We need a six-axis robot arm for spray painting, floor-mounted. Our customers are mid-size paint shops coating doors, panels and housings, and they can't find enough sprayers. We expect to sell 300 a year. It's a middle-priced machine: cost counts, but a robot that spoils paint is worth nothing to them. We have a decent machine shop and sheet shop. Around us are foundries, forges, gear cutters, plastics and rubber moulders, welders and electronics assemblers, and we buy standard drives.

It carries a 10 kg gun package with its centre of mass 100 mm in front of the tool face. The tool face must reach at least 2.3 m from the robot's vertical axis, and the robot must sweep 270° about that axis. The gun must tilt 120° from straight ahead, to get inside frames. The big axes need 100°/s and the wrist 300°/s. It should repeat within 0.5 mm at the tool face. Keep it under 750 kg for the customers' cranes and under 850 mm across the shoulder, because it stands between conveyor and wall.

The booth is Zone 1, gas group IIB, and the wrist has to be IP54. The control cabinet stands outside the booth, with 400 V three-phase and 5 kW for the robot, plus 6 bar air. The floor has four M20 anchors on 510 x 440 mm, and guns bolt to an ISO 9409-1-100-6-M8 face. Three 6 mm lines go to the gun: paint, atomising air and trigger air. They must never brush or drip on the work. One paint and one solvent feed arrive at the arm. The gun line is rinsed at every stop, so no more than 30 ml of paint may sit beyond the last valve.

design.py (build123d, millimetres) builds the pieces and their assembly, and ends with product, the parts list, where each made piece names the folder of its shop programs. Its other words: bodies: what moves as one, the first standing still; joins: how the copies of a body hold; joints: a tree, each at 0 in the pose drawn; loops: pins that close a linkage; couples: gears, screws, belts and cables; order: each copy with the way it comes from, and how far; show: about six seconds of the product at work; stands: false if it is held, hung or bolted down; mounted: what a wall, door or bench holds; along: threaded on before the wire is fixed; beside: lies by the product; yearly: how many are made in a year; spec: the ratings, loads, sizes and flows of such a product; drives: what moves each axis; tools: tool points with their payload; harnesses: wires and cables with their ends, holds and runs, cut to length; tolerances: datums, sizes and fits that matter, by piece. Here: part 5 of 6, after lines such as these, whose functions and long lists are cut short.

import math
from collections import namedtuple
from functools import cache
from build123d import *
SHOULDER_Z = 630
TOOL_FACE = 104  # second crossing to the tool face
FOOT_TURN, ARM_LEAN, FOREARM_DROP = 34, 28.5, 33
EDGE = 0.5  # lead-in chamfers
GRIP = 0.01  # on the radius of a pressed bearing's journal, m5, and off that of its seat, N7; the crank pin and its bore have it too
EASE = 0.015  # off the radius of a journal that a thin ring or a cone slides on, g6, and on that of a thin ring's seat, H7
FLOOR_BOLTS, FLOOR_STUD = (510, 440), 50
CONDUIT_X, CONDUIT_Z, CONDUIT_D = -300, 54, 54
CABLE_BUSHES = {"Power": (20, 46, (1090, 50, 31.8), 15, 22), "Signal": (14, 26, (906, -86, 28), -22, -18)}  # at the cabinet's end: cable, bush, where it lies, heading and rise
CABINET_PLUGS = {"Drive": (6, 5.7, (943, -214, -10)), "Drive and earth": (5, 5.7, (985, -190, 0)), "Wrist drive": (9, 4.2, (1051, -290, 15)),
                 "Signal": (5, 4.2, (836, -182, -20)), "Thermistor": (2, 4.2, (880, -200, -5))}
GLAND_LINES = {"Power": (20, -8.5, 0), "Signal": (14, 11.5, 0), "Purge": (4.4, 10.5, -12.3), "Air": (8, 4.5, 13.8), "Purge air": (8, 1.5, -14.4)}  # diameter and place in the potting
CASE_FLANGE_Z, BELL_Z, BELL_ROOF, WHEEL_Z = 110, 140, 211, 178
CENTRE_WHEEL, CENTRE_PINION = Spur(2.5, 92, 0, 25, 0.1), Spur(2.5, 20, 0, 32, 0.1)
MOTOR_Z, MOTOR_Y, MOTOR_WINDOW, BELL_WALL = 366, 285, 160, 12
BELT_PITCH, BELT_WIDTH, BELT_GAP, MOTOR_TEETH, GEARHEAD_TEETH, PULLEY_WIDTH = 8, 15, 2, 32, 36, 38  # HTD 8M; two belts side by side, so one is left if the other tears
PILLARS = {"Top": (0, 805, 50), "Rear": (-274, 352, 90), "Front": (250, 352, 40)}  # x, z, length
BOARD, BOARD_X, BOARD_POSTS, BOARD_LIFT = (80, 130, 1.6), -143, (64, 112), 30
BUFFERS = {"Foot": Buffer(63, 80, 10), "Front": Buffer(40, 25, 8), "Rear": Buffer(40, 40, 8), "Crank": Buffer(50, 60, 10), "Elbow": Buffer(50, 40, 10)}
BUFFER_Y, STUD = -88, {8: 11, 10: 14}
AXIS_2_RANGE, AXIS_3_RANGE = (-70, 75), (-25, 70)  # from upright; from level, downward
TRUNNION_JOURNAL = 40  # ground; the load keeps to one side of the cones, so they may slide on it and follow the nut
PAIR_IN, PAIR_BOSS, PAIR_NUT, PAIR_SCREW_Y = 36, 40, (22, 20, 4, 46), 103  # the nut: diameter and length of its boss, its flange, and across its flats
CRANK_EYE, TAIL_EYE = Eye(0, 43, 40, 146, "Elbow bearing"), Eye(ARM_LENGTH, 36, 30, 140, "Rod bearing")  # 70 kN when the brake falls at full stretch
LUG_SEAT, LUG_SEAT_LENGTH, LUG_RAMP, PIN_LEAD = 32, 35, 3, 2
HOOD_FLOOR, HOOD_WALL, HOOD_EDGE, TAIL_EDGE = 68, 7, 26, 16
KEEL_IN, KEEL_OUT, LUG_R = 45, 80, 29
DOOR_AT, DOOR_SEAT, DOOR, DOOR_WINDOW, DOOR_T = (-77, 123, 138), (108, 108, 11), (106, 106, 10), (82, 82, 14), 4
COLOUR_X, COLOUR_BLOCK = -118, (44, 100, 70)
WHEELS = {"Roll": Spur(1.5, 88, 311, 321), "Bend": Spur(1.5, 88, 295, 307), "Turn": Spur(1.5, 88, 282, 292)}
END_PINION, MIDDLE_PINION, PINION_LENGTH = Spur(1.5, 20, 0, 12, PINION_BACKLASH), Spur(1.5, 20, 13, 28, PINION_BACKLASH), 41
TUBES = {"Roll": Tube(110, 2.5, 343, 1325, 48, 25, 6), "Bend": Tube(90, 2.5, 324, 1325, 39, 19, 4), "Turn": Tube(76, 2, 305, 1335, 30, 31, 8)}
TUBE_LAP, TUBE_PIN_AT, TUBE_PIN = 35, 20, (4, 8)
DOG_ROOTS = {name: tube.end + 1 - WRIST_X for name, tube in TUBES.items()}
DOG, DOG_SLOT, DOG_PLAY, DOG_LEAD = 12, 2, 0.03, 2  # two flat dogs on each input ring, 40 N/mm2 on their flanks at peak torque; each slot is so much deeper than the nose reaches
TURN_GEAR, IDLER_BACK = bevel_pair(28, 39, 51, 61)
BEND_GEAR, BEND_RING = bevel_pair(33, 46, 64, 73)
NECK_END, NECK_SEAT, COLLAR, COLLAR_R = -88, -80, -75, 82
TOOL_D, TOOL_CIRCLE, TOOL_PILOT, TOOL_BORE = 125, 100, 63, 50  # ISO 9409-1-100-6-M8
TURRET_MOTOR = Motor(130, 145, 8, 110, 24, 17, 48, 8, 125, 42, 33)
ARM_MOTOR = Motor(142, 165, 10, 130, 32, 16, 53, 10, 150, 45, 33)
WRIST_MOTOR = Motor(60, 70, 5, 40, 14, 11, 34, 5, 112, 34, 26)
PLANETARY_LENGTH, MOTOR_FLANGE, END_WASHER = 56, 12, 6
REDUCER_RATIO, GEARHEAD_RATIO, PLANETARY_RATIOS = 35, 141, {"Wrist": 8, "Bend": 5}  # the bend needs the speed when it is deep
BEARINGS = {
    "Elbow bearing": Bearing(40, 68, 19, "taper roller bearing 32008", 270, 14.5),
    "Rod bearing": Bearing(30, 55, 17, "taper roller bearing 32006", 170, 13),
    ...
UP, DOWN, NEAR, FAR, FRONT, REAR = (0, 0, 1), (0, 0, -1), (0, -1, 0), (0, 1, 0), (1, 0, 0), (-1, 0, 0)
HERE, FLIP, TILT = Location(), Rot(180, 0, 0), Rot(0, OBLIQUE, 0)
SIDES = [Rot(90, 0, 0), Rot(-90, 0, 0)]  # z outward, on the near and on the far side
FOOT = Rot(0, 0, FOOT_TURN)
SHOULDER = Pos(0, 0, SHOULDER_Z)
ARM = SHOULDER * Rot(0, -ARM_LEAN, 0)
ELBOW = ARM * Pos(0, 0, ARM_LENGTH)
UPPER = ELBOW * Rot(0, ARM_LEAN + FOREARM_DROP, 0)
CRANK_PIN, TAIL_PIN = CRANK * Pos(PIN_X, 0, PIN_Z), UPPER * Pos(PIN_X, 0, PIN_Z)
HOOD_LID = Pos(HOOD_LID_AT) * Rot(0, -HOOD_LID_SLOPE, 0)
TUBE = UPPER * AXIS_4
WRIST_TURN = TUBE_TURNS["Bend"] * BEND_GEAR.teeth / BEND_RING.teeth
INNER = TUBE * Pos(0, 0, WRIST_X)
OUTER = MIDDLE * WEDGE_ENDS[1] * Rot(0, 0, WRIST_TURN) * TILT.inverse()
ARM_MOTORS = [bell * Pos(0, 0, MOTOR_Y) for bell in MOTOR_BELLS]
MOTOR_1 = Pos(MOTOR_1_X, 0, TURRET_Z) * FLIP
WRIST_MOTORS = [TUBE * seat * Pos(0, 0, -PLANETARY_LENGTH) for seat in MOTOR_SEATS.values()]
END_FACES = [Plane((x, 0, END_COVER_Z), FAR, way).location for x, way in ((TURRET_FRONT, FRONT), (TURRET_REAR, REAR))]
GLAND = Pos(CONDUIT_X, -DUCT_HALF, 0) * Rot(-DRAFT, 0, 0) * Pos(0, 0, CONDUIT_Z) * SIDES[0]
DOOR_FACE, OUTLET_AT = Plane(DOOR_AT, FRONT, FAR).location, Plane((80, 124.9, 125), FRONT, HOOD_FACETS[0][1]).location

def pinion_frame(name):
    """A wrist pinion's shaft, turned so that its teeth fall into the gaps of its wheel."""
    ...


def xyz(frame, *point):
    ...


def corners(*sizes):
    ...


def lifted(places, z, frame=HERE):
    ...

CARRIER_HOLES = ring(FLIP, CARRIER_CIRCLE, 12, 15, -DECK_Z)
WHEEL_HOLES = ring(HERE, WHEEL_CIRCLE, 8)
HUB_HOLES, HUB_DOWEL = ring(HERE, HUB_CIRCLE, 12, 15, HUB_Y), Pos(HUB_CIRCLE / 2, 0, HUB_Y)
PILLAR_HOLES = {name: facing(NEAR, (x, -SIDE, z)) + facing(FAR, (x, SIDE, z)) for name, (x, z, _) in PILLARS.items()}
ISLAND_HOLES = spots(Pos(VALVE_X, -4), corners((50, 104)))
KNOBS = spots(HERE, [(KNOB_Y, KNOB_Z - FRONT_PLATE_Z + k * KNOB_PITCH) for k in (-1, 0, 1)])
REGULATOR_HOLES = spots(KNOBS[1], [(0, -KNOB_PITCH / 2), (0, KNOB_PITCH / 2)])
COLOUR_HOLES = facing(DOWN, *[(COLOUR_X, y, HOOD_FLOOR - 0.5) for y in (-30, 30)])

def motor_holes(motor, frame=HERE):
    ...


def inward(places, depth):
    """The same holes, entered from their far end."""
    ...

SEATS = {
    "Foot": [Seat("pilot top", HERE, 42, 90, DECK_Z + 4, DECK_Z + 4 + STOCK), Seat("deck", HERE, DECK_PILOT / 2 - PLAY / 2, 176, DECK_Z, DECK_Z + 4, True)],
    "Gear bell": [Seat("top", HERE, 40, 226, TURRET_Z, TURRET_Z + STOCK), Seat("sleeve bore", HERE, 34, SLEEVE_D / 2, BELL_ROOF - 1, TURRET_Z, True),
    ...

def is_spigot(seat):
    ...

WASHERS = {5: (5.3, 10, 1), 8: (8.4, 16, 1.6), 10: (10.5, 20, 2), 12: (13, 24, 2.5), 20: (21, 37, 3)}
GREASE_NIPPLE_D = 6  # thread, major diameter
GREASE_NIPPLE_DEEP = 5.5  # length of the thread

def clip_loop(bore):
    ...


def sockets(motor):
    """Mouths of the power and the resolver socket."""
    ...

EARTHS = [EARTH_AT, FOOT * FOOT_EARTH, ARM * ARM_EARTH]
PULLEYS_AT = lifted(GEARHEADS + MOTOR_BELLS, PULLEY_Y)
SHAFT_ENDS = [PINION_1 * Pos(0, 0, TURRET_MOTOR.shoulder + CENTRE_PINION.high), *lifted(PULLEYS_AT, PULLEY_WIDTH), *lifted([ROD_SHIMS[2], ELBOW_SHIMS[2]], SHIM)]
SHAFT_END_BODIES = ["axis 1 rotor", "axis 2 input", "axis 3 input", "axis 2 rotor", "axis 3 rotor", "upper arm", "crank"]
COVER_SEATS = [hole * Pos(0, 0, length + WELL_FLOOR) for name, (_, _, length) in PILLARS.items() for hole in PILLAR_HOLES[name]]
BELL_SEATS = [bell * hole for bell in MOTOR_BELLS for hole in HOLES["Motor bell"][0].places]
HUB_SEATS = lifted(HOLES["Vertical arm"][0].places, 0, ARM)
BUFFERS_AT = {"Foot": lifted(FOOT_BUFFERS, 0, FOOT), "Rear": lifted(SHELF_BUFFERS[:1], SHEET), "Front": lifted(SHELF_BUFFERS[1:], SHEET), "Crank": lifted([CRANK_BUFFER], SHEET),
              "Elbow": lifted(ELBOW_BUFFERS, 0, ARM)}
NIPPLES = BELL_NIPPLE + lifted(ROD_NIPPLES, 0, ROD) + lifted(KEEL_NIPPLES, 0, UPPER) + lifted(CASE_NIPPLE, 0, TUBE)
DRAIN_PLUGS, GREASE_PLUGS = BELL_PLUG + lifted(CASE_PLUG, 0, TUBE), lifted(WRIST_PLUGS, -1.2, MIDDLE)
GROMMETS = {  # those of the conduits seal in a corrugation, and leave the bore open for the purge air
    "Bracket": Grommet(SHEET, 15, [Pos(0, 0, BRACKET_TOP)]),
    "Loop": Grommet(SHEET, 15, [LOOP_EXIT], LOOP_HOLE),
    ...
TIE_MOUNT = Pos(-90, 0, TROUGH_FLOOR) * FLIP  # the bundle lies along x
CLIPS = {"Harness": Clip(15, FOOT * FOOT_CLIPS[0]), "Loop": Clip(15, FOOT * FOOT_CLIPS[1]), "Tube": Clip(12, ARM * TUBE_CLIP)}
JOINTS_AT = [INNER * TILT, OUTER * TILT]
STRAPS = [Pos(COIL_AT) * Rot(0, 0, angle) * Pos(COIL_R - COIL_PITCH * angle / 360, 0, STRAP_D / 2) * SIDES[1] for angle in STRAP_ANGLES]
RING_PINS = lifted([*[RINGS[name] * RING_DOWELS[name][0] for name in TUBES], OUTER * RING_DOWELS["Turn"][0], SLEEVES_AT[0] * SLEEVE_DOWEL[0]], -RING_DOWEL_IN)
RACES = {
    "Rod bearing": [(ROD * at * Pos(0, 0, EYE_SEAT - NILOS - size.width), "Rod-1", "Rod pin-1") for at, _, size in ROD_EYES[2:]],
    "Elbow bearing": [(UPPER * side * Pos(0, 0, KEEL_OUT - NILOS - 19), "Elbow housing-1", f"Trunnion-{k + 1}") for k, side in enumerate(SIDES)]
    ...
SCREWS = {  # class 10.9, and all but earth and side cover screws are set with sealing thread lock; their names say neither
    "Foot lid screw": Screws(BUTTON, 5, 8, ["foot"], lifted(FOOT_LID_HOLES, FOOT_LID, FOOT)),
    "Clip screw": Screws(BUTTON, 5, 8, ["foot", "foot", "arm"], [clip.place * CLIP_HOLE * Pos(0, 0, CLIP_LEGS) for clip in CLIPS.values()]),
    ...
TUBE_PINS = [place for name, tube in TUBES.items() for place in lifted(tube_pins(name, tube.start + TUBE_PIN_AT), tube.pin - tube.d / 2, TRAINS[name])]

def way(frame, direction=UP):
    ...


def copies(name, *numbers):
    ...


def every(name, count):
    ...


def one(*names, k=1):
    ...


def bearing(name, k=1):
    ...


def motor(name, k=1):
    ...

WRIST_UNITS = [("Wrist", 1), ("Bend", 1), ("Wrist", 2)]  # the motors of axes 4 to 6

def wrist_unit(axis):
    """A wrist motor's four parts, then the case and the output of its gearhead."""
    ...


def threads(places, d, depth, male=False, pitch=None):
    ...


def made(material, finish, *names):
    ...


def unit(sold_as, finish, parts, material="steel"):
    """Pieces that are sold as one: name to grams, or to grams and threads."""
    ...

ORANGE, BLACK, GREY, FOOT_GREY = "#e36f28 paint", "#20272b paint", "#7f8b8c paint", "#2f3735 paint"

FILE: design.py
# The iron is EN-GJS-500-7 and the alloy steel comes quenched and tempered. The foundry ages the A356 castings to T6; that is no step of its own
IRON, A356, GEAR_STEEL, MILD, ALUMINIUM = "ductile iron", "aluminium A356", "alloy steel 42CrMo4", "mild steel S235", "aluminium 6061-T6"
HARD_STEEL, PLUG_FAMILY = "hardened steel, 60 HRC", {5.7: "Mega-Fit", 4.2: "Mini-Fit"}
PIECES = {
    **made(IRON, FOOT_GREY, "Foot"),
    **made(IRON, BLACK, "Turret", "Crank", "Rod"),
    **made(A356, BLACK, "Vertical arm", "Gear bell"),
    **made(A356, ORANGE, "End cover", "Elbow housing", "Hood lid", "Forearm"),
    **made(A356, GREY, "Inner housing", "Middle housing", "Outer housing"),
    **made(A356, "aluminium", "Motor bell"),
    # The covers are conductive, under 1 MOhm, and thinly painted outside. Their bare screw seats earth them through washers, screws and steel pillars to the turret.
    **made("PC ESD", ORANGE, "Near cover", "Far cover"),
    **made(ALUMINIUM, ORANGE, "Gear case"),
    **made(ALUMINIUM, BLACK, "Valve lid"),
    **made(ALUMINIUM, "#55595a paint", "Front plate"),
    **made(ALUMINIUM, "aluminium", "Cable sleeve"),
    **made(MILD, "#4c5553 paint", "Trough plate", "Hose guard"),
    **made(MILD, "zinc steel", "Foot lid", "Harness bracket", "Zero plate"),
    **made(MILD, ORANGE, "Zero pointer"),
    **made("structural steel S355", "oiled steel", "Roll tube", "Bend tube", "Turn tube"),
    **made(GEAR_STEEL, "oiled steel", "Centre wheel", "Centre pinion", "Roll wheel", "Bend wheel", "Turn wheel", "End pinion", "Middle pinion", "Bend gear", "Bend ring",
           "Turn gear", "Idler"),
    **made(GEAR_STEEL, "blackened steel", "Crank pin", "Rod pin", "Bend input ring"),
    **made(GEAR_STEEL, GREY, "Coupling ring"),
    **made(GEAR_STEEL, BLACK, "Trunnion"),
    **made("steel C45", "blackened steel", "Mounting ring", "Seal plate", "Roll input ring", "Turn input ring", "Clamp ring"),
    **made("structural steel S355", BLACK, "Stop block"),
    **made("stainless steel 303", "stainless steel", "Retainer", "Tool flange"),
    **made("rubber FKM", "black rubber", "End gasket", "Valve gasket", "Front gasket", "Hood gasket", "Island gasket", "Regulator gasket"),
    **made("acetal (POM)", "white plastic", "Liner sleeve"),
    **made("FR4", "green", "Measurement board"),
    **made("stainless steel 304", "stainless steel", "Turn shim", "Bend shim", "Idler shim", "Coupling shim"),
    **made(MILD, FOOT_GREY, "Duct lid"),
    **made("rubber FKM", "black rubber", "Duct gasket"),
    **made(ALUMINIUM, ORANGE, "Paint door"),
    **made(GEAR_STEEL, "blackened steel", "Trunnion nut"),
    **made(MILD, BLACK, "Trunnion cap", "Coupling bracket"),
    **made("stainless steel 304", "stainless steel", "Turn clamp shim", "Bend clamp shim", "Idler clamp shim", "Rating plate"),
    **made("phenolic laminate", "brown plastic", "Roll guide", "Bend guide", "Turn guide"),
    **made("rubber FKM", "black rubber", "Liner cuff"),
    **unit(f"hollow cycloidal reducer size 320C, {REDUCER_RATIO}:1, 3100 N m, with angular contact main bearings and seals", "steel",
           {"Reducer carrier": (46000, threads(CARRIER_HOLES, 12, 26)), "Reducer case": 30000, "Reducer input": (4000, threads(lifted(WHEEL_HOLES, WHEEL_Z), 6, 13))}),
    **unit(f"sealed cycloidal reducer size 320E with pulley input, {GEARHEAD_RATIO}:1, 3100 N m, with angular contact main bearings", "blackened steel",
           {"Gearhead case": 21000, "Gearhead output": (30000, threads(inward(HUB_HOLES, 0), 12, 26)),
            "Gearhead input": (1400, threads([Pos(0, 0, MOTOR_Y + ARM_MOTOR.reach)], 10, 24))}),
    **unit("AC servo motor 400 V 2.5 kW 3000 rpm, with resolver, thermistor and 24 V spring brake 12 N m", "black paint",
           {"Turret motor stator": 7000, "Turret motor rotor": (3000, threads([Pos(0, 0, TURRET_MOTOR.reach)], 10, 24)), "Turret motor brake": 1300, "Turret motor resolver": 400}),
    **unit("AC servo motor 400 V 4 kW 3000 rpm, with resolver, thermistor and 24 V spring brake 24 N m", "black paint",
           {"Arm motor stator": (10000, threads(motor_holes(ARM_MOTOR), 10, MOTOR_FLANGE)), "Arm motor rotor": (4500, threads([Pos(0, 0, ARM_MOTOR.reach)], 10, 24)),
            "Arm motor brake": 2000, "Arm motor resolver": 450}),
    **{piece: entry for name, ratio in PLANETARY_RATIOS.items() for piece, entry in unit(
        f"AC servo motor 400 V 600 W 3000 rpm, with planetary gearbox {ratio}:1, resolver, thermistor and 24 V spring brake 2 N m", "black paint",
        {f"{name} motor stator": 1150, f"{name} motor rotor": 500, f"{name} motor brake": 350, f"{name} motor resolver": 120,
         f"{name} planetary case": 550, f"{name} planetary output": 350}).items()},
    **unit(f"timing pulley HTD 8M, {GEARHEAD_TEETH} teeth, 30 wide, bore 32 with keyway", "blackened steel", {"Gearhead pulley": 1600}),
    **unit(f"timing pulley HTD 8M, {MOTOR_TEETH} teeth, 30 wide, bore 32 with keyway", "blackened steel", {"Motor pulley": 1250}),
    **unit("timing belt HTD 8M, 8 mm pitch, 15 wide, endless, 800 long, 100 teeth, antistatic", "black rubber", {"Toothed belt": 68}, "rubber CR"),
    **unit("hardened shaft end washer 10.5 x 38 x 6", "zinc steel", {"Shaft end washer": 49}),
    **unit("hardened shaft end washer 10.5 x 50 x 6", "zinc steel", {"Crank pin washer": 88}),
    **unit("shim ring DIN988 40 x 50 x 0.5", "steel", {"Elbow shim": 3}),
    **unit("shim ring DIN988 30 x 42 x 0.5", "steel", {"Rod shim": 3}),
    **unit("eye bolt DIN580 M12, 340 kg, steel C15E, zinc-plated", "zinc steel", {"Lifting eye": (180, threads([HERE], 12, 20.5, True))}),
    **unit("Nilos sealing ring 32008X AV", "zinc steel", {"Elbow bearing seal": 7}),
    **unit("Nilos sealing ring 32006X AV", "zinc steel", {"Rod bearing seal": 5}),
    **unit("drawn cup needle bearing HK1412, 14 x 20 x 12", "steel", {"Needle bearing": 11}),
    **unit("hardened dowel pin 14 m6 x 32, steel, DIN 6325", "ground steel", {"Pinion stub": 38}, HARD_STEEL),
    **unit("slotted spring pin 12 x 40, heavy, spring steel, ISO 8752", "blackened steel", {"Stop dowel": 23}, HARD_STEEL),
    **unit("hardened dowel pin 4 m6 x 10, steel, ISO 8734", "ground steel", {"Ring dowel": 1}, HARD_STEEL),
    **unit("hardened diamond locating pin, head 8 x 6, shank 8 m6 x 15, steel", "ground steel", {"Hub dowel": 7}, HARD_STEEL),
    **unit("grease nipple M6, DIN 71412 A, straight", "zinc steel", {"Grease nipple": (3.1, threads([HERE], GREASE_NIPPLE_D, GREASE_NIPPLE_DEEP, True))}, "zinc steel"),
    **unit("polysulphide sealant, a bead 2 x 3", "black rubber", {"Sealant bead": 6}, "polysulphide rubber"),
    **unit("split rubber cable bush 34 x 10, bore 16", "black rubber", {"Tube bush": 9}, "rubber NBR"),
    **unit("self-adhesive cable tie mount 28 x 28", "black plastic", {"Tie mount": 2}, "PA6"),
    **unit("conduit fitting M50 x 1.5 for corrugated conduit 54, bore 42, with sealing washer", "black plastic", {"Conduit fitting": (120, threads([HERE], 50, 24, True, 1.5))}, "PA6"),
    **unit("corrugated cable conduit 54 x 46, 1.8 m", "black plastic", {"Floor conduit": 650}, "PA6"),
    **unit("self-amalgamating tape 50 wide, wound over the conduit", "black rubber", {"Conduit tape": 25}, "rubber EPDM"),
    **unit("two-part barrier compound for cable glands, 20 ml", "grey plastic", {"Gland potting": 32}, "epoxy resin"),
    **unit("M8 plug, 5 pins, screened, light blue", "blue plastic", {"Purge plug": 8}, "PA6"),
    **unit("twin quick hose coupling with two fixing holes, 6 or 8 mm tube, 10 bar", "black plastic", {"Twin coupling": 14}, "acetal (POM)"),
    **unit("releasable cable strap 8 x 400", "white plastic", {"Coil strap": 5}, "PA6"),
    **unit("lock nut M50 x 1.5", "nickel brass", {"Conduit nut": (50, threads([FLIP], 50, 7, pitch=1.5))}, "brass"),
    **unit("slim push-in connector with inside hexagon, M6, for 6 mm tube, 10 bar", "nickel brass", {"Pilot fitting": (6, threads([HERE], 6, 5, True))}, "brass"),
    **unit("push-in pneumatic swivel elbow M10, 8 mm tube, 10 bar", "brass", {"Air fitting": (28, threads([HERE], 10, 7, True))}, "brass"),
    **unit("push-in blow nozzle on a swivel stud M5, 8 mm tube, 10 bar", "brass", {"Purge nozzle": (30, threads([HERE], 5, 6, True))}, "brass"),
    **unit("pilot valve island, 13 solenoid valves 3/2, 24 V 6 W, CAN bus", "grey plastic", {"Valve island": (750, threads(ISLAND_HOLES, 4, 12))}, "aluminium"),
    **unit("air regulator block, three stations, 10 bar", "black plastic", {"Air regulator": (420, threads(REGULATOR_HOLES, 5, 12) + threads(lifted(KNOBS, 13), 25, 13, True, 1.5))}, "aluminium"),
    **unit("colour change valve block, air-piloted valves for paint and solvent, with through ports for atomising and trigger air", "stainless steel",
           {"Colour valve block": (1800, threads([Pos(0, hole.position.Y) * FLIP for hole in COLOUR_HOLES], 6, 14))}, "stainless steel 316"),
    **unit("resolver backup battery pack, lithium primary 7.2 V 2.6 Ah, Ex ia, potted with fuse, limiting resistor and protection", "blue plastic", {"Backup battery": 110}, "ABS"),
    **unit("purge outlet M32 x 1.5: relief valve 3 mbar, spark arrester, flow switch 250 l/min and differential pressure switch 0.8 mbar, NAMUR 8 V, Ex ia", "aluminium",
           {"Purge outlet": (240, threads([Pos(0, 0, 9)], 32, 9 + HOOD_WALL, True, 1.5))}, "aluminium"),
    **unit("lock nut M32 x 1.5", "nickel brass", {"Outlet nut": (16, threads([FLIP], 32, 6, pitch=1.5))}, "brass"),
    **unit("panel nut M25 x 1.5", "nickel brass", {"Panel nut": (22, threads([FLIP], 25, 7, pitch=1.5))}, "brass"),
    **unit("thin section rotary lip seal 188 x 195 x 4.5, FKM with a PTFE-faced lip, moulded to order", "black rubber", {"Joint seal": 16}, "rubber FKM"),
    **unit("rotary lip seal 100 x 115 x 9, FKM", "black rubber", {"Sleeve seal": 35}, "rubber FKM"),
    **unit("thin section rotary lip seal 135 x 142 x 3.5, FKM, moulded to order", "black rubber", {"Wrist seal": 9}, "rubber FKM"),
    **unit("thin section rotary lip seal 75 x 82 x 3.5, FKM, moulded to order", "black rubber", {"Flange seal": 5}, "rubber FKM"),
    **{name: {"bought": f"ISO7089 M{d}"} for name, d in (("Floor washer", 20), ("Earth washer", 5), ("Bell washer", 10), ("Cover washer", 8), ("Hub washer", 12))},
    "Floor stud": {"bought": f"ROD M20x{FLOOR_STUD}", "finish": "zinc steel"},
    "Floor nut": {"bought": "ISO4032 M20", "finish": "zinc steel"},
    "Bell dowel": {"bought": "ISO2338 10x24"},
    "Forearm dowel": {"bought": "ISO2338 8x70"},
    "Tube pin": {"bought": "ISO2338 {}x{}".format(*TUBE_PIN)},
    "Drain plug": {"bought": "ISO4026 M10x10", "finish": "zinc steel"},
    "Grease plug": {"bought": "ISO4026 M6x6", "finish": "blackened steel"},
    **{name: {"bought": f"{row.standard} M{row.d}x{row.length}", "finish": "zinc steel"} for name, row in SCREWS.items()},
}
for name, d, length in [("Board", 4, BOARD_LIFT)] + [(name, 8, length) for name, (_, _, length) in PILLARS.items()]:
    PIECES |= unit(f"hexagon standoff M{d} x {length}, male and female", "zinc steel",
                   {f"{name} pillar": (round(length * d * d / 56), threads([HERE], d, 1.5 * d, True) + threads([Pos(0, 0, length)], d, 2.5 * d))})
for name, (d, high, stud) in BUFFERS.items():
    PIECES |= unit(f"polyurethane buffer {d} x {high}, 90 Shore A, one stud M{stud}", "black rubber",
                   {f"{name} buffer": (round(d * d * (high + 12) / 1060), threads([HERE], stud, STUD[stud], True))}, "polyurethane rubber")
for name, (cable, d, *_) in CABLE_BUSHES.items():
    PIECES |= unit(f"potted EMC cable lead-through {d}, for cable {cable}", "nickel brass", {f"{name} cable bush": round(d ** 3 / 400)}, "brass")
for name, (columns, pitch, _) in CABINET_PLUGS.items():
    PIECES |= unit(f"{PLUG_FAMILY[pitch]} plug housing 2x{columns}, 600 V", "white plastic", {f"{name} plug": round(columns * pitch ** 3 / 130)}, "PA6")
for name, (wall, bore, _, hole) in GROMMETS.items():
    PIECES |= unit(f"split rubber grommet, hole {hole}, bore {bore}, wall {wall}", "black rubber", {f"{name} grommet": 9 + wall}, "rubber NBR")
for name, clip in CLIPS.items():
    PIECES |= unit(f"rubber-lined steel cable clip with long legs, bore {clip.bore}, for M5", "zinc steel", {f"{name} clip": 8})
for name, size in BEARINGS.items():
    PIECES |= unit(f"{size.sold_as}, {size.bore} x {size.d} x {size.width}", "ground steel",
                   {f"{name} outer ring": round(0.45 * size.grams), f"{name} inner ring": round(0.55 * size.grams)}, "bearing steel 100Cr6")

BODIES = {
    "foot": one("Foot", "Foot lid", "Duct lid", "Duct gasket", "Harness clip", "Loop clip", "Purge nozzle", "Conduit fitting", "Conduit nut", "Floor conduit", "Conduit tape", "Gland potting",
                "Reducer carrier", "Sleeve seal") + every("Floor washer", 4)
    + every("Floor stud", 4) + every("Floor nut", 4) + every("Foot buffer", 2) + copies("Earth washer", 3, 4),
    "turret": one("Turret", "Gear bell", "Reducer case", "Turret motor stator", "Turret motor brake", "Turret motor resolver", "Cable sleeve", "Harness bracket", "Measurement board",
                  "Backup battery", "Stop block", "Trough plate", "Tie mount", "Near cover", "Far cover", "Front buffer", "Rear buffer", "Crank buffer", "Bracket grommet", "Trough grommet",
                  "Loop grommet", "Grease nipple", "Drain plug")
    + every("Sealant bead", 2) + every("Bell dowel", 2) + every("Board pillar", 6) + every("Bell washer", 8) + every("Cover washer", 6) + copies("Toothed belt", 3, 4)
    + [copy for k in (1, 2) for copy in one("Earth washer", "Stop dowel", "Lifting eye", "End gasket", "End cover", "Gearhead case", "Motor bell", "Arm motor stator",
                                            "Arm motor brake", "Arm motor resolver", "Toothed belt", "Top pillar", "Rear pillar", "Front pillar", k=k)],
    "axis 1 input": one("Reducer input", "Centre wheel"),
    "axis 1 rotor": one("Turret motor rotor", "Centre pinion"),
    **{f"axis {k + 1} input": one("Gearhead input", "Gearhead pulley", k=k) for k in (1, 2)},
    **{f"axis {k + 1} rotor": one("Arm motor rotor", "Motor pulley", k=k) for k in (1, 2)},
    "arm": one("Vertical arm", "Gearhead output", "Valve gasket", "Valve lid", "Valve island", "Air fitting", "Front gasket", "Front plate", "Air regulator", "Zero pointer", "Zero plate",
               "Hose guard", "Coupling bracket", "Tube clip", "Rating plate", "Island gasket", "Regulator gasket", "Tube bush", "Hub dowel")
    + every("Hub washer", 12) + every("Pilot fitting", 12) + every("Panel nut", 3) + ["Twin coupling-2"]
    + copies("Earth washer", 5, 6) + copies("Elbow shim", 4, 5) + copies("Elbow bearing seal", 5, 6)
    + [copy for k in (1, 2) for copy in one("Trunnion", "Trunnion nut", "Trunnion cap", "Conduit grommet", "Elbow buffer", "Elbow shim", "Elbow bearing seal", k=k)],
    "crank": ["Crank-1", "Gearhead output-2", "Hub dowel-2", "Crank pin-1", "Crank pin washer-1", "Elbow shim-3", *copies("Elbow bearing seal", 3, 4)],
    "rod": ["Rod-1", *copies("Grease nipple", 2, 3)],
    "upper arm": one("Elbow housing", "Hood gasket", "Hood lid", "Colour valve block", "Paint door", "Purge outlet", "Outlet nut", "Hose grommet", "Gear case", "Forearm", "Mounting ring",
                     "Seal plate", "Wrist seal", "Rod pin", "Roll guide") + every("Rod shim", 3) + every("Rod bearing seal", 2) + every("Needle bearing", 2)
    + every("Forearm dowel", 2) + copies("Conduit grommet", 3, 4) + copies("Grease nipple", 4, 5, 6) + ["Drain plug-2"]
    + [wrist_unit(axis)[part] for axis in (4, 5, 6) for part in (0, 2, 3, 4)],
    **{f"axis {k} rotor": wrist_unit(k)[1:2] for k in (4, 5, 6)},
    **{f"axis {k + 3} pinion": [wrist_unit(k + 3)[5], *parts] for k, parts in enumerate([one("End pinion", "Pinion stub"), ["Middle pinion-1", "Pinion stub-2"], ["End pinion-2"]], 1)},
    "inner wrist": one("Inner housing", "Roll input ring", "Roll tube", "Roll wheel", "Coupling ring", "Ring dowel", "Bend guide", "Bend clamp shim") + every("Tube pin", 2),
    "bend tube": one("Bend tube", "Bend wheel", "Turn guide") + copies("Tube pin", 3, 4),
    "turn tube": one("Turn tube", "Turn wheel", "Liner sleeve") + copies("Tube pin", 5, 6),
    "bend gear": one("Bend gear", "Bend input ring", "Bend shim", "Turn clamp shim") + ["Ring dowel-2"],
    "turn gear": one("Turn gear", "Turn input ring", "Turn shim", "Liner cuff") + ["Ring dowel-3", "Liner sleeve-2"],
    "middle wrist": one("Middle housing", "Bend ring", "Clamp ring") + every("Joint seal", 2) + every("Coupling shim", 2) + every("Idler clamp shim", 2) + every("Grease plug", 2) + ["Ring dowel-5"],
    **{f"idler {k}": one("Idler", "Idler shim", k=k) for k in (1, 2)},
    "outer wrist": one("Outer housing", "Retainer", "Flange seal") + ["Coupling ring-2"],
    "flange": ["Tool flange-1", "Ring dowel-4", *one("Turn gear", "Turn shim", "Liner cuff", k=2)],
}
for k, body in enumerate(SHAFT_END_BODIES[:-1], 1):
    BODIES[body].append(f"Shaft end washer-{k}")
for name, row in SCREWS.items():
    for k in range(len(row.places)):
        BODIES[row.bodies[k * len(row.bodies) // len(row.places)]].append(f"{name}-{k + 1}")

# Soft dowels and tube pins are m6 in reamed holes and, like the spring pins, drawn at their nominal size; the conduit is gripped in its corrugations
JOINS = [["Sleeve seal-1", "Reducer carrier-1", "press"], *[[bead, part, "glue"] for bead in every("Sealant bead", 2) for part in one("Trough plate", "Turret")],
         ["Liner sleeve-1", "Turn wheel-1", "press"], ["Liner sleeve-2", "Turn input ring-1", "press"], ["Tube bush-1", "Vertical arm-1", "press"],
         *[[*one("Liner cuff", "Turn gear", k=k), "press"] for k in (1, 2)], ["Rating plate-1", "Front plate-1", "glue"],
         *[[f"{name} guide-1", seat, "glue"] for name, seat in zip(TUBES, one("Forearm", "Roll tube", "Bend tube"))],
         ["Floor conduit-1", "Conduit fitting-1", "press"], ["Tie mount-1", "Trough plate-1", "glue"], ["Conduit tape-1", "Floor conduit-1", "glue"], ["Gland potting-1", "Conduit fitting-1", "glue"],
         ["Wrist seal-1", "Seal plate-1", "press"], ["Flange seal-1", "Retainer-1", "press"], *[[dowel, "Gear bell-1", "press"] for dowel in every("Bell dowel", 2)],
         *[[dowel, "Gear case-1", "press"] for dowel in every("Forearm dowel", 2)], *[[dowel, "Stop block-1", "press"] for dowel in every("Stop dowel", 2)],
         *[[dowel, part, "press"] for dowel, part in zip(every("Hub dowel", 2), one("Vertical arm", "Crank"))],
         *[[dowel, part, "press"] for dowel, part in zip(every("Ring dowel", 5), [*one("Inner housing", "Bend gear"), *every("Turn gear", 2), "Middle housing-1"])],
         *[[seal, "Middle housing-1", "press"] for seal in every("Joint seal", 2)], *[[cup, "Forearm-1", "press"] for cup in every("Needle bearing", 2)],
         ["Crank pin-1", "Crank-1", "press"], ["Rod pin-1", "Elbow housing-1", "press"]]
for k, name in enumerate(TUBES, 1):
    shaft = BODIES[f"axis {k + 3} pinion"]
    JOINS += [[*pair, "press"] for pair in zip(shaft, shaft[1:])]
    JOINS += [[f"{name} tube-1", f"{name} wheel-1", "glue"], *[[pin, f"{name} wheel-1", "press"] for pin in copies("Tube pin", 2 * k - 1, 2 * k)]]
# Taper bearings are pressed, but for the cones on the trunnions, which slide, and those on the rod pin, which are a push fit; both are clamped.
# The tubes' bearings are pressed on and bonded in. The wrist's slip in and are clamped; they are bonded where no clamp has room, or where the clamp bears first on another ring.
SECOND_LANDS = one("Inner housing", "Middle housing", "Bend gear")
for name, rows in RACES.items():
    for k, (_, *seats) in enumerate(rows, 1):
        bonded = seats[0] in SECOND_LANDS or seats[0].startswith("Coupling"), seats[1].startswith("Idler")
        cone = "" if seats[1].startswith(("Trunnion", "Rod pin")) else "press"
        kinds = ["press", cone] if BEARINGS[name].cup else ["glue", "press"] if "wheel" in seats[1] else ["glue" * is_bonded for is_bonded in bonded]
        for race, seat, kind in zip(bearing(name, k), seats, kinds):
            if kind:
                JOINS.append([race, seat, kind])
            next(members for members in BODIES.values() if seat in members).append(race)


def fit_band(seat):
    return {"at": xyz(seat.frame, seat.inner if is_spigot(seat) else seat.outer, 0, (seat.floor + seat.top) / 2), "size": "js7" if is_spigot(seat) else "JS7"}


TOLERANCES = {name: {"general": "ISO 2768-mK", "features": [fit_band(seat) for seat in SEATS[name] if seat.name.startswith(("bearing", "seal"))]}
              for name in ("Inner housing", "Middle housing", "Outer housing")}
TOLERANCES["Tool flange"] = {"general": "ISO 2768-fH", "features": [{"at": [TOOL_D / 2, 0, 5 - TOOL_FACE], "size": "h8"}, {"at": [TOOL_PILOT / 2, 0, 3 - TOOL_FACE], "size": "H7"}]}
TOLERANCES["Trunnion"] = {"general": "ISO 2768-mK", "features": [{"at": [TRUNNION_JOURNAL / 2 - EASE, 0, (PAIR_IN + KEEL_OUT) / 2], "size": "js6"}]}
for name, seats in (("Crank pin", [(CRANK_EYE.pin + 2 * GRIP, CRANK_EYE.span / 2)]), ("Rod pin", [(TAIL_EYE.pin, TAIL_EYE.span / 2), (LUG_SEAT, LUG_SEAT_LENGTH / 2)])):
    TOLERANCES[name] = {"general": "ISO 2768-mK", "features": [{"at": [d / 2, 0, z], "size": "js6"} for d, z in seats]}
for name in ("Crank", "Elbow housing"):
    TOLERANCES[name] = {"general": "ISO 2768-mK", "features": [fit_band(seat) for seat in SEATS[name] if seat.name == "pin bore"]}
for name, tube in TUBES.items():
    for piece, width, z in ((f"{name} input ring", DOG, DOG_ROOTS[name] - tube.nose / 2), (f"{name} tube", DOG + DOG_PLAY, tube.end - tube.nose / 2)):
        TOLERANCES[piece] = {"general": "ISO 2768-mK", "features": [{"at": [x, y, z], "place": 0.015} for x, y in corners((tube.d - tube.wall - 2 * EDGE, width))]}


def hinge(name, on, moves, frame, direction=UP, **more):
    return {"name": name, "type": "hinge", "on": on, "moves": moves, "at": xyz(frame), "axis": way(frame, direction), **more}


def couple(follows, drive, ratio, follower, driver, **more):
    return {"follows": follows, "drive": drive, "ratio": ratio, "between": [follower, driver], **more}


BEND_RANGE = [-180 - WRIST_TURN, 180 - WRIST_TURN]
NECK = Pos(0, 0, NECK_SEAT)
ARM_HELD = {"axis 1": 0, "axis 2": 0, "axis 3": 0}
JOINTS = [
    hinge("axis 1", "foot", "turret", Pos(0, 0, BELL_Z), range=[FOOT_TURN - 150, FOOT_TURN + 150]),
    hinge("axis 2", "turret", "arm", SHOULDER, FAR, range=[end + ARM_LEAN for end in AXIS_2_RANGE], after={"axis 3": -41}),
    hinge("axis 3", "turret", "crank", SHOULDER, FAR, range=[end - FOREARM_DROP for end in AXIS_3_RANGE], after={"axis 2": 40}),
    hinge("elbow", "arm", "upper arm", ELBOW, FAR, range=[-132, 1]),  # folded, the rod's lower eye meets a buffer; stretched, the hood's lug does
    hinge("rod", "crank", "rod", CRANK_PIN, FAR),
    hinge("axis 4", "upper arm", "inner wrist", INNER * NECK, range=[-360, 360], after=ARM_HELD),  # endless in itself; for the tool lines, the controller keeps axes 4 and 6 together within 460 degrees
    hinge("axis 5", "inner wrist", "middle wrist", JOINTS_AT[0], range=BEND_RANGE, after=ARM_HELD),  # half a turn each way bends the wrist 140 degrees
    hinge("axis 5 outer", "middle wrist", "outer wrist", JOINTS_AT[1], range=BEND_RANGE),
    hinge("axis 6", "outer wrist", "flange", OUTER * NECK, DOWN, range=[-460, 460], after=ARM_HELD),
    hinge("axis 1 input", "turret", "axis 1 input", Pos(0, 0, BELL_Z)),
    hinge("axis 1 rotor", "turret", "axis 1 rotor", MOTOR_1, DOWN),
    *[hinge(f"axis {k} input", "turret", f"axis {k} input", at) for k, at in enumerate(PULLEYS_AT[:2], 2)],
    *[hinge(f"axis {k} rotor", "turret", f"axis {k} rotor", at) for k, at in enumerate(ARM_MOTORS, 2)],
    *[hinge(f"{name} gear", "inner wrist", f"{name} gear", INNER * NECK) for name in ("bend", "turn")],
    *[hinge(f"{name.lower()} tube", "upper arm", f"{name.lower()} tube", TUBE * Pos(0, 0, TUBES[name].start)) for name in ("Bend", "Turn")],
    hinge("idler 1", "inner wrist", "idler 1", JOINTS_AT[0]),
    hinge("idler 2", "outer wrist", "idler 2", JOINTS_AT[1], DOWN),
    *[hinge(f"axis {k} pinion", "upper arm", f"axis {k} pinion", pinion_frame(name)) for k, name in enumerate(TUBES, 4)],
    *[hinge(f"axis {k} rotor", "upper arm", f"axis {k} rotor", at) for k, at in enumerate(WRIST_MOTORS, 4)],
]
SPUR_RATIO = WHEELS["Roll"].teeth / END_PINION.teeth
COUPLES = [
    couple("axis 1 input", "axis 1", REDUCER_RATIO, "Reducer input-1", "Reducer carrier-1", unit=True),
    couple("axis 1 rotor", "axis 1 input", -CENTRE_WHEEL.teeth / CENTRE_PINION.teeth, "Centre pinion-1", "Centre wheel-1"),
    *[couple(f"axis {k + 1} input", f"axis {k + 1}", GEARHEAD_RATIO * (2 * k - 3), f"Gearhead input-{k}", f"Gearhead output-{k}", unit=True) for k in (1, 2)],
    *[{"follows": f"axis {k + 1} rotor", "drive": f"axis {k + 1} input", "between": one("Motor pulley", "Gearhead pulley", k=k), "belt": belt}
      for k in (1, 2) for belt in copies("Toothed belt", k, k + 2)],
    couple("axis 5 outer", "axis 5", 1, "Coupling ring-2", "Coupling ring-1"),
    couple("bend gear", "axis 5", BEND_RING.teeth / BEND_GEAR.teeth, "Bend gear-1", "Bend ring-1"),
    couple("idler 2", "axis 6", TURN_GEAR.teeth / IDLER_BACK.teeth, "Idler-2", "Turn gear-2"),
    couple("idler 1", "idler 2", 1, "Idler-1", "Idler-2"),
    couple("turn gear", "idler 1", IDLER_BACK.teeth / TURN_GEAR.teeth, "Turn gear-1", "Idler-1"),
    couple("axis 4 pinion", "axis 4", -SPUR_RATIO, "End pinion-1", "Roll wheel-1"),
    couple("axis 5 pinion", "bend tube", -SPUR_RATIO, "Middle pinion-1", "Bend wheel-1"),
    couple("axis 6 pinion", "turn tube", -SPUR_RATIO, "End pinion-2", "Turn wheel-1"),
    *[couple(f"axis {k} rotor", f"axis {k} pinion", PLANETARY_RATIOS[WRIST_UNITS[k - 4][0]], wrist_unit(k)[1], wrist_unit(k)[5], unit=True) for k in (4, 5, 6)],
]


# ---------------------------------------------------------------- order of assembly
def put(names, direction=None, travel=60):
    step = {"put": [names] if isinstance(names, str) else names}
    return step | {"from": list(direction), "travel": travel} if direction else step


def fit(name, places, travel, *numbers):
    """Steps that bring copies in along their own axes, one step for each direction."""
    groups = {}
    for k, place in enumerate(places, 1):
        if k in numbers or not numbers:
            groups.setdefault(tuple(v + 0 for v in way(place)), []).append(f"{name}-{k}")
    return [put(names, direction, travel) for direction, names in groups.items()]


def drive(name, *numbers):
    return fit(name, SCREWS[name].places, SCREWS[name].length + 5, *numbers)


def tuck(names, *moves):
    """A step that leaves its place by several straight moves."""
    return {"put": names, "path": [list(move) for move in moves]}


def hub_steps(name, seats, lift):
    """The screws of the arm's hub come in between the cheeks, from the front, and are run up with an angle head."""
    rear_first = sorted(enumerate(seats, 1), key=lambda row: row[1].position.X)
    return [tuck([f"{name}-{k}"], (0, lift, 0), (450, 0, -70 if seat.position.Z > SHOULDER_Z else 110)) for k, seat in rear_first]


def group(name, *steps):
    return {"group": name, "steps": list(steps)}


def shaft_end(k):
    return fit("Shaft end washer", SHAFT_ENDS, 20, k) + drive("Shaft end screw", k)


def earth(k):
    return [put(washer, way(EARTHS[k - 1]), 20) for washer in copies("Earth washer", 2 * k - 1, 2 * k)] + drive("Earth screw", k)


def grommet(name, *numbers):
    return fit(f"{name} grommet", GROMMETS[name].places, 25, *numbers)


def buffers(*names):
    return [step for name in names for step in fit(f"{name} buffer", BUFFERS_AT[name], 30)]


def nipples(*numbers):
    return fit("Grease nipple", NIPPLES, 20, *numbers)


def taper(name, k, travel=60):
    side = way(RACES[name][k - 1][0])
    return [put(bearing(name, k), side, travel), put(f"{name} seal-{k}", side, travel)]


def between_webs(names, k, *out):
    """The inner parts of an elbow pair come in between the hood's webs, and then go outward along the axis."""
    return tuck(names, way(SIDES[k - 1], (0, 0, -PAIR_BOSS)), *out)


AHEAD, BEHIND = way(TUBE), way(TUBE, DOWN)


def belt_drive(k, side):
    four = range(4 * k - 3, 4 * k + 1)
    return [put(one("Gearhead case", "Gearhead output", "Gearhead input", k=k), side, 120), *drive("Gearhead screw", *range(12 * k - 11, 12 * k + 1)),
            group(f"arm motor {k}", put(motor("Arm", k)), put(f"Motor bell-{k}", side, 170), *drive("Arm motor screw", *four)),
            put(f"@arm motor {k}", side, 200), *fit("Bell washer", BELL_SEATS, 110, *four), *drive("Bell screw", *four),
            group(f"belt {k}", put(f"Motor pulley-{k}"), {"put": copies("Toothed belt", k, k + 2), "in_place": "wound"}, put(f"Gearhead pulley-{k}", side)),  # the endless belts are laid round
            put(f"@belt {k}", side), *shaft_end(k + 1), *shaft_end(k + 3)]


def tube_train(name, k):
    return [group(f"{name} shaft", put(f"{name} wheel-1"), put(bearing(f"{name} tube bearing"), AHEAD), put(f"{name} tube-1", AHEAD), *fit("Tube pin", TUBE_PINS, 30, 2 * k - 1, 2 * k)),
            put(f"@{name} shaft", BEHIND, 1100)]


def ring_steps(name, k):
    return [put(f"Ring dowel-{k}", BEHIND), put(f"{name} input ring-1", BEHIND), *drive(f"{name} ring screw")]


def shimmed(name, k, direction):
    return [group(f"{name} gear {k}", put(f"{name} gear-{k}"), put(f"{name} shim-{k}", [-v for v in direction])), put(f"@{name} gear {k}", direction, 160)]


def wedge_end(k, clamp):
    out = way(JOINTS_AT[k - 1], DOWN)
    return [group(f"idler {k}", put(f"Idler-{k}"), put(f"Idler shim-{k}", out), put(bearing("Wrist bearing", k + 1), out)), put(f"@idler {k}", out, 80), put(f"Coupling shim-{k}", out),
            group(f"band {k}", put(f"Coupling ring-{k}"), put(bearing("Oblique bearing", k), out)), put(f"@band {k}", out), put(f"Joint seal-{k}", out),
            put(f"Idler clamp shim-{k}", out), put(clamp, out), *drive("Clamp screw", *range(8 * k - 7, 8 * k + 1))]


CABINET_ENDS = [f"{name} cable bush-1" for name in CABLE_BUSHES] + [f"{name} plug-1" for name in (*CABINET_PLUGS, "Purge")] + every("Coil strap", len(STRAPS)) + ["Twin coupling-1"]
ARM_AHEAD, LID_UP, TOOL_OUT = way(ARM, FRONT), way(UPPER * HOOD_LID), way(OUTER, DOWN)
ORDER = [  # metal joints of the purged rooms get a film of flange sealant
    group("turret motor", put(motor("Turret")), put("Centre pinion-1", DOWN), *shaft_end(1)),
    group("reducer", put(one("Reducer carrier", "Reducer case", "Reducer input")), put("Centre wheel-1", UP), *drive("Wheel screw"), put("Gear bell-1", UP, 100),
          put("@turret motor", UP, 100), *drive("Turret motor screw"), put("Cable sleeve-1", UP, 350), *drive("Sleeve screw"), put(every("Bell dowel", 2), UP),
          put(one("Harness bracket", "Backup battery"), UP, 220), *drive("Bracket screw"), *grommet("Bracket"), *grommet("Loop"), put("Sleeve seal-1", DOWN), *earth(1), *nipples(1),
          *fit("Drain plug", DRAIN_PLUGS, 20, 1), put("Turret-1", UP, 240), *drive("Case screw"), put("Stop block-1", DOWN), put(every("Stop dowel", 2), DOWN), *drive("Stop screw")),

    group("foot", put("Foot-1"), put("Conduit fitting-1", way(FOOT * GLAND), 40), tuck(["Conduit nut-1"], way(FOOT * GLAND, (0, 0, -30)), (0, 0, -120)), *buffers("Foot"), *earth(2), put("Purge nozzle-1", DOWN),
          put("@reducer", UP, 120), *drive("Carrier screw"), put(one("Harness clip", "Loop clip"), DOWN), *drive("Clip screw", 1, 2), put("Foot lid-1", DOWN), *drive("Foot lid screw")),
    put("@foot"), *[put(every(f"Floor {name}", 4), UP) for name in ("stud", "washer", "nut")],
    group("conduit", put("Floor conduit-1"), {"put": ["Conduit tape-1"], "in_place": "wound"}), put("@conduit", way(FOOT * GLAND)),
    put(every("Board pillar", 6), UP, 30), put("Measurement board-1", UP, 620), *drive("Board screw"),
    group("trough", put("Trough plate-1"), put("Tie mount-1", DOWN)), put("@trough", UP, 420), *drive("Trough screw"), *grommet("Trough"), put(every("Lifting eye", 2), UP),
    {"put": every("Sealant bead", 2), "in_place": "poured"}, *buffers("Front", "Rear", "Crank"), *belt_drive(2, FAR),
    # A tube through the eye's empty far seat backs the first cone as the crank pin goes in; the pin's head and the eye lie on the anvil for the second.
    # The crank is pressed on, oiled, until the pin's end stands proud by its shim.
    group("rod", put("Rod-1"), *taper("Rod bearing", 1), *taper("Rod bearing", 2), *taper("Elbow bearing", 3), put("Crank pin-1", NEAR, 200), *taper("Elbow bearing", 4, 120), *nipples(2, 3),
          put("Crank-1", FAR, 120), put("Hub dowel-2", FAR), put("Elbow shim-3", FAR), put("Crank pin washer-1", FAR), *drive("Shaft end screw", 7)),
    tuck(["@rod"], (0, -7, 0), (0, 0, 400)), *drive("Crank screw"), *belt_drive(1, NEAR),  # a straight driver reaches the crank's screws through the near cheek's empty bore
    group("valve lid", put("Valve lid-1"), put("Island gasket-1", FAR), put("Valve island-1", FAR), *drive("Island screw"), put("Air fitting-1", NEAR), put(every("Pilot fitting", 12), NEAR)),
    group("front plate", put("Air regulator-1"), put("Regulator gasket-1", ARM_AHEAD), put("Front plate-1", ARM_AHEAD), *drive("Regulator screw"), put(every("Panel nut", 3), ARM_AHEAD),
          put("Rating plate-1", ARM_AHEAD)),
    group("arm", put("Vertical arm-1"), *buffers("Elbow"), *earth(3), *grommet("Conduit", 1, 2), put("Hub dowel-1", NEAR),
          put("Tube bush-1", FAR), put("Tube clip-1", way(ARM)), *drive("Clip screw", 3), put("Zero pointer-1", NEAR), put("Hose guard-1", FAR), *drive("Pointer screw"), *drive("Dress screw"),
          put("Coupling bracket-1", FAR), *drive("Coupling bracket screw"), put("Twin coupling-2", FAR), *drive("Coupling screw")),
    tuck(["@arm"], (0, 6.3, 0), way(ARM, (500, 0, 0))), *hub_steps("Hub washer", HUB_SEATS, 30), *hub_steps("Hub screw", HUB_SEATS, 109),
    group("hood", put("Elbow housing-1"), *taper("Elbow bearing", 1), *taper("Elbow bearing", 2),
          *[between_webs(names, k, way(UPPER, (0, 0, -120))) for k in (1, 2) for names in (bearing("Elbow bearing", k + 4), copies("Elbow bearing seal", k + 4))],
          *nipples(4, 5), *grommet("Conduit", 3, 4), *grommet("Hose"), *drive("Gauge port screw"),
          tuck(["Purge outlet-1"], way(UPPER * OUTLET_AT, (0, 0, -38)), way(UPPER, (300, 0, 0))), put("Outlet nut-1", way(UPPER * OUTLET_AT)),
          tuck(["Colour valve block-1"], way(UPPER, (DOOR_AT[0] - COLOUR_X, 0, 20)), (0, 230, 0)), *drive("Valve block screw")),
    put("@hood", way(UPPER), 250), put(every("Elbow shim", 2), way(ARM, REAR), 90), put("Trunnion-1", NEAR, 100), put("Trunnion-2", FAR, 100),
    *[between_webs([name], k, way(ARM, (-15, 0, -95)), (0, -40, 0), way(ARM, (-250, 0, 0))) for k in (1, 2) for name in (f"Elbow shim-{k + 3}", f"Trunnion nut-{k}")], *drive("Preload screw"),
    put("Trunnion cap-1", NEAR), put("Trunnion cap-2", FAR), put("Zero plate-1", NEAR), *drive("Trunnion screw"),
    # A stud in the rod pin's tapped end draws it in with assembly paste, against the near lug; its end screw then closes the lugs on their shims.
    put(every("Rod shim", 2), BEHIND), put("Rod pin-1", FAR, 220), put("Rod shim-3", NEAR), *shaft_end(6),
    *[group(f"wrist motor {k}", put(wrist_unit(k + 3)), *[put(part, AHEAD) for part in BODIES[f"axis {k + 3} pinion"][1:]]) for k in (1, 2, 3)],
    group("forearm", put("Forearm-1"), *drive("Hump screw"), put(every("Needle bearing", 2), BEHIND), *tube_train("Roll", 1), *tube_train("Bend", 2), *tube_train("Turn", 3),
          *[put(f"{name} guide-1", AHEAD, 70) for name in TUBES], put(bearing("Case bearing"), BEHIND),
          put("Liner sleeve-1", BEHIND), put("Gear case-1", BEHIND, 80), put(every("Forearm dowel", 2), BEHIND, 90), *nipples(6), *fit("Drain plug", DRAIN_PLUGS, 20, 2),
          *[put(f"@wrist motor {k}", BEHIND, 80) for k in (1, 2, 3)], put(every("Wrist motor screw", 12), BEHIND, 270)),
    put("@forearm", AHEAD, 280), *drive("Forearm screw"),
    group("middle wrist", put("Middle housing-1"), *fit("Ring dowel", RING_PINS, 20, 5), *fit("Grease plug", GREASE_PLUGS, 20), *wedge_end(1, "Bend ring-1"), *wedge_end(2, "Clamp ring-1")),
    group("outer wrist", put("Outer housing-1"), put(bearing("Turn gear bearing", 2), TOOL_OUT), *shimmed("Turn", 2, way(OUTER)), put("Retainer-1", TOOL_OUT),
          *drive("Retainer screw"), put("Flange seal-1", TOOL_OUT), put("Liner cuff-2", TOOL_OUT), put("Ring dowel-4", TOOL_OUT), put("Tool flange-1", TOOL_OUT), *drive("Flange screw")),
    group("wrist", put("Mounting ring-1"), put(bearing("Wrist bearing"), AHEAD), put("Seal plate-1", AHEAD), *drive("Seal plate screw"), put("Wrist seal-1", AHEAD),
          put("Inner housing-1", AHEAD), put(bearing("Bend gear bearing"), BEHIND), *shimmed("Bend", 1, AHEAD), put(bearing("Turn gear bearing"), BEHIND),
          *shimmed("Turn", 1, AHEAD), put("Liner cuff-1", BEHIND), *ring_steps("Turn", 3), put("Liner sleeve-2", BEHIND),
          put("Turn clamp shim-1", BEHIND), *ring_steps("Bend", 2), put("Bend clamp shim-1", BEHIND), *ring_steps("Roll", 1),
          put("@middle wrist", way(JOINTS_AT[0])), *drive("Inner band screw"), put("@outer wrist", way(JOINTS_AT[1], DOWN)), *drive("Outer band screw")),
    put("@wrist", AHEAD), *drive("Wrist screw"),
    put("Valve gasket-1", NEAR), put("@valve lid", NEAR, 80), *drive("Valve lid screw"), put("Front gasket-1", ARM_AHEAD), put("@front plate", ARM_AHEAD, 45),
    tuck(every("Front plate screw", 8), way(ARM, (40, 0, 0)), (0, -300, 0)), put("Hood gasket-1", LID_UP), put("Hood lid-1", LID_UP), *drive("Hood lid screw"),
    *fit("End gasket", END_FACES, 40), *fit("End cover", END_FACES, 40), *drive("End cover screw"),
    put("Paint door-1", FAR), *drive("Door screw"), put(CABINET_ENDS, UP), {"put": ["Gland potting-1"], "in_place": "poured"},
    *[tuck([part], (0, 0, 3), way(FOOT, (-200, 0, 0))) for part in one("Duct gasket", "Duct lid")], *drive("Duct lid screw"),
    *[step for name, holes in PILLAR_HOLES.items() for step in fit(f"{name} pillar", holes, 30)],
    put("Near cover-1", NEAR, 220), put("Far cover-1", FAR, 220), *fit("Cover washer", COVER_SEATS, 70), *drive("Cover screw"),
]

# ---------------------------------------------------------------- wiring
# Rails, all from the controller cabinet through the floor cables, which plug in under the lid of the foot's duct:
#   400 V three-phase from six drives: axis 1 5.5 A, axes 2 and 3 8.5 A, axes 4 to 6 1.5 A, each to its motor's power plug
#   24 V from six brake outputs, 0.5 to 1 A, in the same plugs; the stop buttons open the contactors that feed drives and brakes
#   24 V 0.3 A with RS-485 to the measurement board, which excites and reads the six resolvers; switched off, it counts turns on 0.12 mA from its intrinsically safe 7.2 V battery
#   24 V 3.25 A, fused at 4 A, with CAN to the valve island, for all thirteen valves at once; 6 bar air to the regulator, whose three stations feed the island with pilot, trigger and atomising air
#   two thermistor loops, of three motors each; earth to each motor and to studs in foot, turret and arm; every rail is fused in the cabinet
#   8 V 8 mA from two Ex ia isolating barriers to the purge outlet's switches, in a blue screened cable with plugs of its own; the barriers read a short or a break as no purge
# Purge air, 320 l/min before a start, blows into the foot, rises through the cable sleeve, and passes through the sealed conduits to the arm and the hood's motor room.
# It leaves by the purge outlet, which proves the flow, and then the pressure of this last room against the booth.
# Until then, and when that pressure falls, the cabinet's purge relay opens every pole of all other rails, bus lines and thermistor loops.
# Each screen goes through the plugs on a pin of its own: the resolvers' to the board's pillars, the buses' and the purge cable's to the cabinet's earth bar.
def plug(on, by, frame, **more):
    return {"on": on, "by": by, "at": xyz(frame), "out": way(frame), "row": way(frame, FRONT), **more}


def loose_end(frame, **more):
    return {"by": "open", "at": xyz(frame), "out": way(frame), **more}


def hold(frame, by=None):
    return {"at": xyz(frame), "along": way(frame)} | ({"by": by} if by else {})


def tie(bundle):
    return {"tie": "Tie mount-1", "at": xyz(TIE_MOUNT, 0, 0, 7 + bundle / 2), "along": way(TIE_MOUNT, FRONT)}


def clipped(name):
    return hold(CLIPS[name].place * clip_loop(CLIPS[name].bore), f"{name} clip-1")


def socket(ref):
    return {"board": "Measurement board-1", "ref": ref}


def aimed(frame, point, direction):
    return frame * Plane(point, z_dir=direction).location


def fan(fork, lengths):
    return [[fork, length, end] for end, length in lengths.items()]


def hose(d, colour, start, end, material="PU"):
    return {"kind": f"{material} hose {d}x{d - 2} {colour}", "d": d, "from": start, "to": end}


def gripped(name, k=1):
    wall, _, places, _ = GROMMETS[name]
    return hold(places[k - 1] * Pos(0, 0, wall / 2), f"{name} grommet-{k}")


DRAIN = "black"  # the sleeve on a screen's drain wire


def resolver_cable(axis, board_end, first=0):
    nets = zip(("EXC_P", f"SIN{axis}", f"COS{axis}", "SCREEN", "EXC_N", "MID", "MID"), ("white", "green", "grey", DRAIN, "brown", "yellow", "pink"))
    return {"kind": "6x0.14 screened robot cable, twisted pairs", "d": 5, "from": board_end, "to": f"resolver {axis}",
            "cores": [[net, str(first + pin), str(pin), colour, 0.02] for pin, (net, colour) in enumerate(nets, 1)]}


BUS_COLOURS = ("red", "blue", "white", "green", DRAIN)


def bus_leads(bus, feed):
    """A bus's supply pair, of the size feed, then its data pair and its screen."""
    cores = 2 * [(feed, bus.amps)] + 3 * [("0.25 mm2", 0.3)]
    return [Lead(net, size, colour, amps, None) for net, colour, (size, amps) in zip(bus.nets, BUS_COLOURS, cores)]


def bus_cable(bus, start, first, end):
    return {"kind": f"{bus.cores} screened robot cable, twisted pairs", "d": bus.d, "from": start, "to": end,
            "cores": [[lead.net, str(first + pin), str(pin), f"{lead.colour} {lead.size}", lead.amps] for pin, lead in enumerate(bus_leads(bus, bus.feed), 1)]}


def purge_cable(start, end):
    cores = zip(("PURGE", "PURGE_OK", "FLOW", "FLOW_OK", "PURGE_SCREEN"), ("brown", "white", "green", "yellow", DRAIN))
    return {"kind": "4x0.14 screened robot cable, twisted pairs, blue", "d": GLAND_LINES["Purge"][0], "from": start, "to": end,
            "cores": [[net, str(pin), str(pin), colour, 0.008] for pin, (net, colour) in enumerate(cores, 1)]}


Lead = namedtuple("Lead", "net size colour amps to")


def motor_leads(*axes):
    leads = []
    for axis in axes:
        size, amps = ("0.5 mm2", 1.5) if axis > 3 else ("1.5 mm2", 5.5 if axis == 1 else 8.5)
        cores = [(f"U{axis}", "brown", amps), (f"V{axis}", "black", amps), (f"W{axis}", "grey", amps), (f"PE{axis}", "green-yellow", 0), (f"BRAKE{axis}", "red", 1), (f"BRAKE{axis}_0V", "blue", 1)]
        leads += [Lead(net, size, colour, current, f"motor {axis}.{pin}") for pin, (net, colour, current) in enumerate(cores, 1)]
    return leads


def thermistor_leads(first, size):
    return [Lead(f"PTC{first}", size, "white", 0.01, f"motor {first}.7"), Lead(f"PTC{first + 2}_BACK", size, "white", 0.01, f"motor {first + 2}.8")]


def thermistor_links(first, size):
    return [[f"PTC{axis + 1}", f"motor {axis}.8", f"motor {axis + 1}.7", f"{size} white PTFE 600 V", 0.01] for axis in (first, first + 1)]


Bus = namedtuple("Bus", "nets cores d amps feed floor_feed")  # feed: the size of its supply pair in the robot, and in the floor cable
LINK = Bus(("+24V", "GND", "RS485_A", "RS485_B", "SCREEN"), "4x0.25", 5.3, 0.3, "0.25 mm2", "0.25 mm2")
VALVE_BUS = Bus(("VALVES_24V", "VALVES_0V", "CAN_H", "CAN_L", "CAN_SCREEN"), "2x0.75 + 2x0.25", 6.1, 3.25, "0.75 mm2", "AWG16")
EARTH_LEADS = [Lead(f"PE_{name.upper()}", size, "green-yellow", 0, f"{name} earth.1") for name, size in (("foot", "2.5 mm2"), ("turret", "2.5 mm2"), ("arm", "AWG16"))]
Pair = namedtuple("Pair", "by frame leads")  # an inline plug pair; z points toward the cabinet
FOOT_PAIRS = {
    "X1": Pair("Mega-Fit 2x6", FOOT * Pos(CONDUIT_X - 14, 8, 74) * SIDES[0], motor_leads(1, 2)),
    "X2": Pair("Mega-Fit 2x5", FOOT * Pos(CONDUIT_X - 14, 8, 54) * SIDES[0], motor_leads(3) + EARTH_LEADS),
    "X3": Pair("Mini-Fit 2x9", FOOT * Pos(CONDUIT_X - 13, 8, 36) * SIDES[0], motor_leads(4, 5, 6)),
    "X4": Pair("Mini-Fit 2x2", FOOT * Pos(CONDUIT_X + 16, 8, 66) * SIDES[0], thermistor_leads(1, "AWG16") + thermistor_leads(4, "0.5 mm2")),
}
TURRET_PAIRS = {"X5": Pair("Mini-Fit 2x11", Pos(-250, 10, 430) * SIDES[0], motor_leads(4, 5, 6) + EARTH_LEADS[2:] + thermistor_leads(4, "0.5 mm2"))}
LOWER_LOOP_PAIRS = {"X7": Pair("Mini-Fit 2x5", FOOT * Plane((-250, -14, 16), FAR, REAR).location, []), "purge 1": Pair("M8 5", aimed(FOOT, (-232.7, -12, 32.7), REAR), []),
                    "air 1": Pair("fitting", aimed(FOOT, (-262, 8, 24), (-0.75, -0.55, 0.35)), [])}
UPPER_LOOP_PAIRS = {name: Pair(by, Pos(-250, 10, z) * SIDES[0], []) for name, by, z in (("X6", "Mini-Fit 2x3", 405), ("air 2", "fitting", 380), ("purge 2", "M8 5", 355))}


def halves(pairs, other, body, turn=HERE):
    return {name: {"by": by, "at": xyz(frame), "out": way(frame * turn), "row": way(frame, FRONT), "mates": f"{other}.{name}", "body": body, "fitted_in_place": True}
            for name, (by, frame, _) in pairs.items()}


def wires(pairs, onward=None):
    """Single cores from each plug to their load, or to the next plug that has their net."""
    pins = {lead.net: f"{name}.{pin}" for name, pair in (onward or {}).items() for pin, lead in enumerate(pair.leads, 1)}
    return [[lead.net, f"{name}.{pin}", pins.get(lead.net, lead.to), f"{lead.size} {lead.colour} PTFE 600 V", lead.amps] for name, pair in pairs.items() for pin, lead in enumerate(pair.leads, 1)]


MOTORS = [("Turret", 1, TURRET_MOTOR, MOTOR_1), *[("Arm", k, ARM_MOTOR, at) for k, at in enumerate(ARM_MOTORS, 1)], *[(*row, WRIST_MOTOR, at) for row, at in zip(WRIST_UNITS, WRIST_MOTORS)]]
POWER_PLUGS, RESOLVER_PLUGS = {}, {}
for axis, (name, k, size, at) in enumerate(MOTORS, 1):
    small, (_, _, brake, resolver) = size is WRIST_MOTOR, motor(name, k)
    POWER_PLUGS[axis] = plug(resolver if small else brake, "Mini-Fit 2x4" if small else "Mega-Fit 2x4", at * sockets(size)[0], keyed="axis number on a sleeve", fitted_in_place=True)
    RESOLVER_PLUGS[axis] = plug(resolver, "Micro-Fit 2x4", at * sockets(size)[1], keyed="axis number on a sleeve")


def lug(k, out):
    return {"on": f"Earth screw-{k}", "by": "ring M5", "at": xyz(EARTHS[k - 1], 0, 0, WASHERS[5][2]), "out": way(EARTHS[k - 1], out), "row": way(EARTHS[k - 1])}
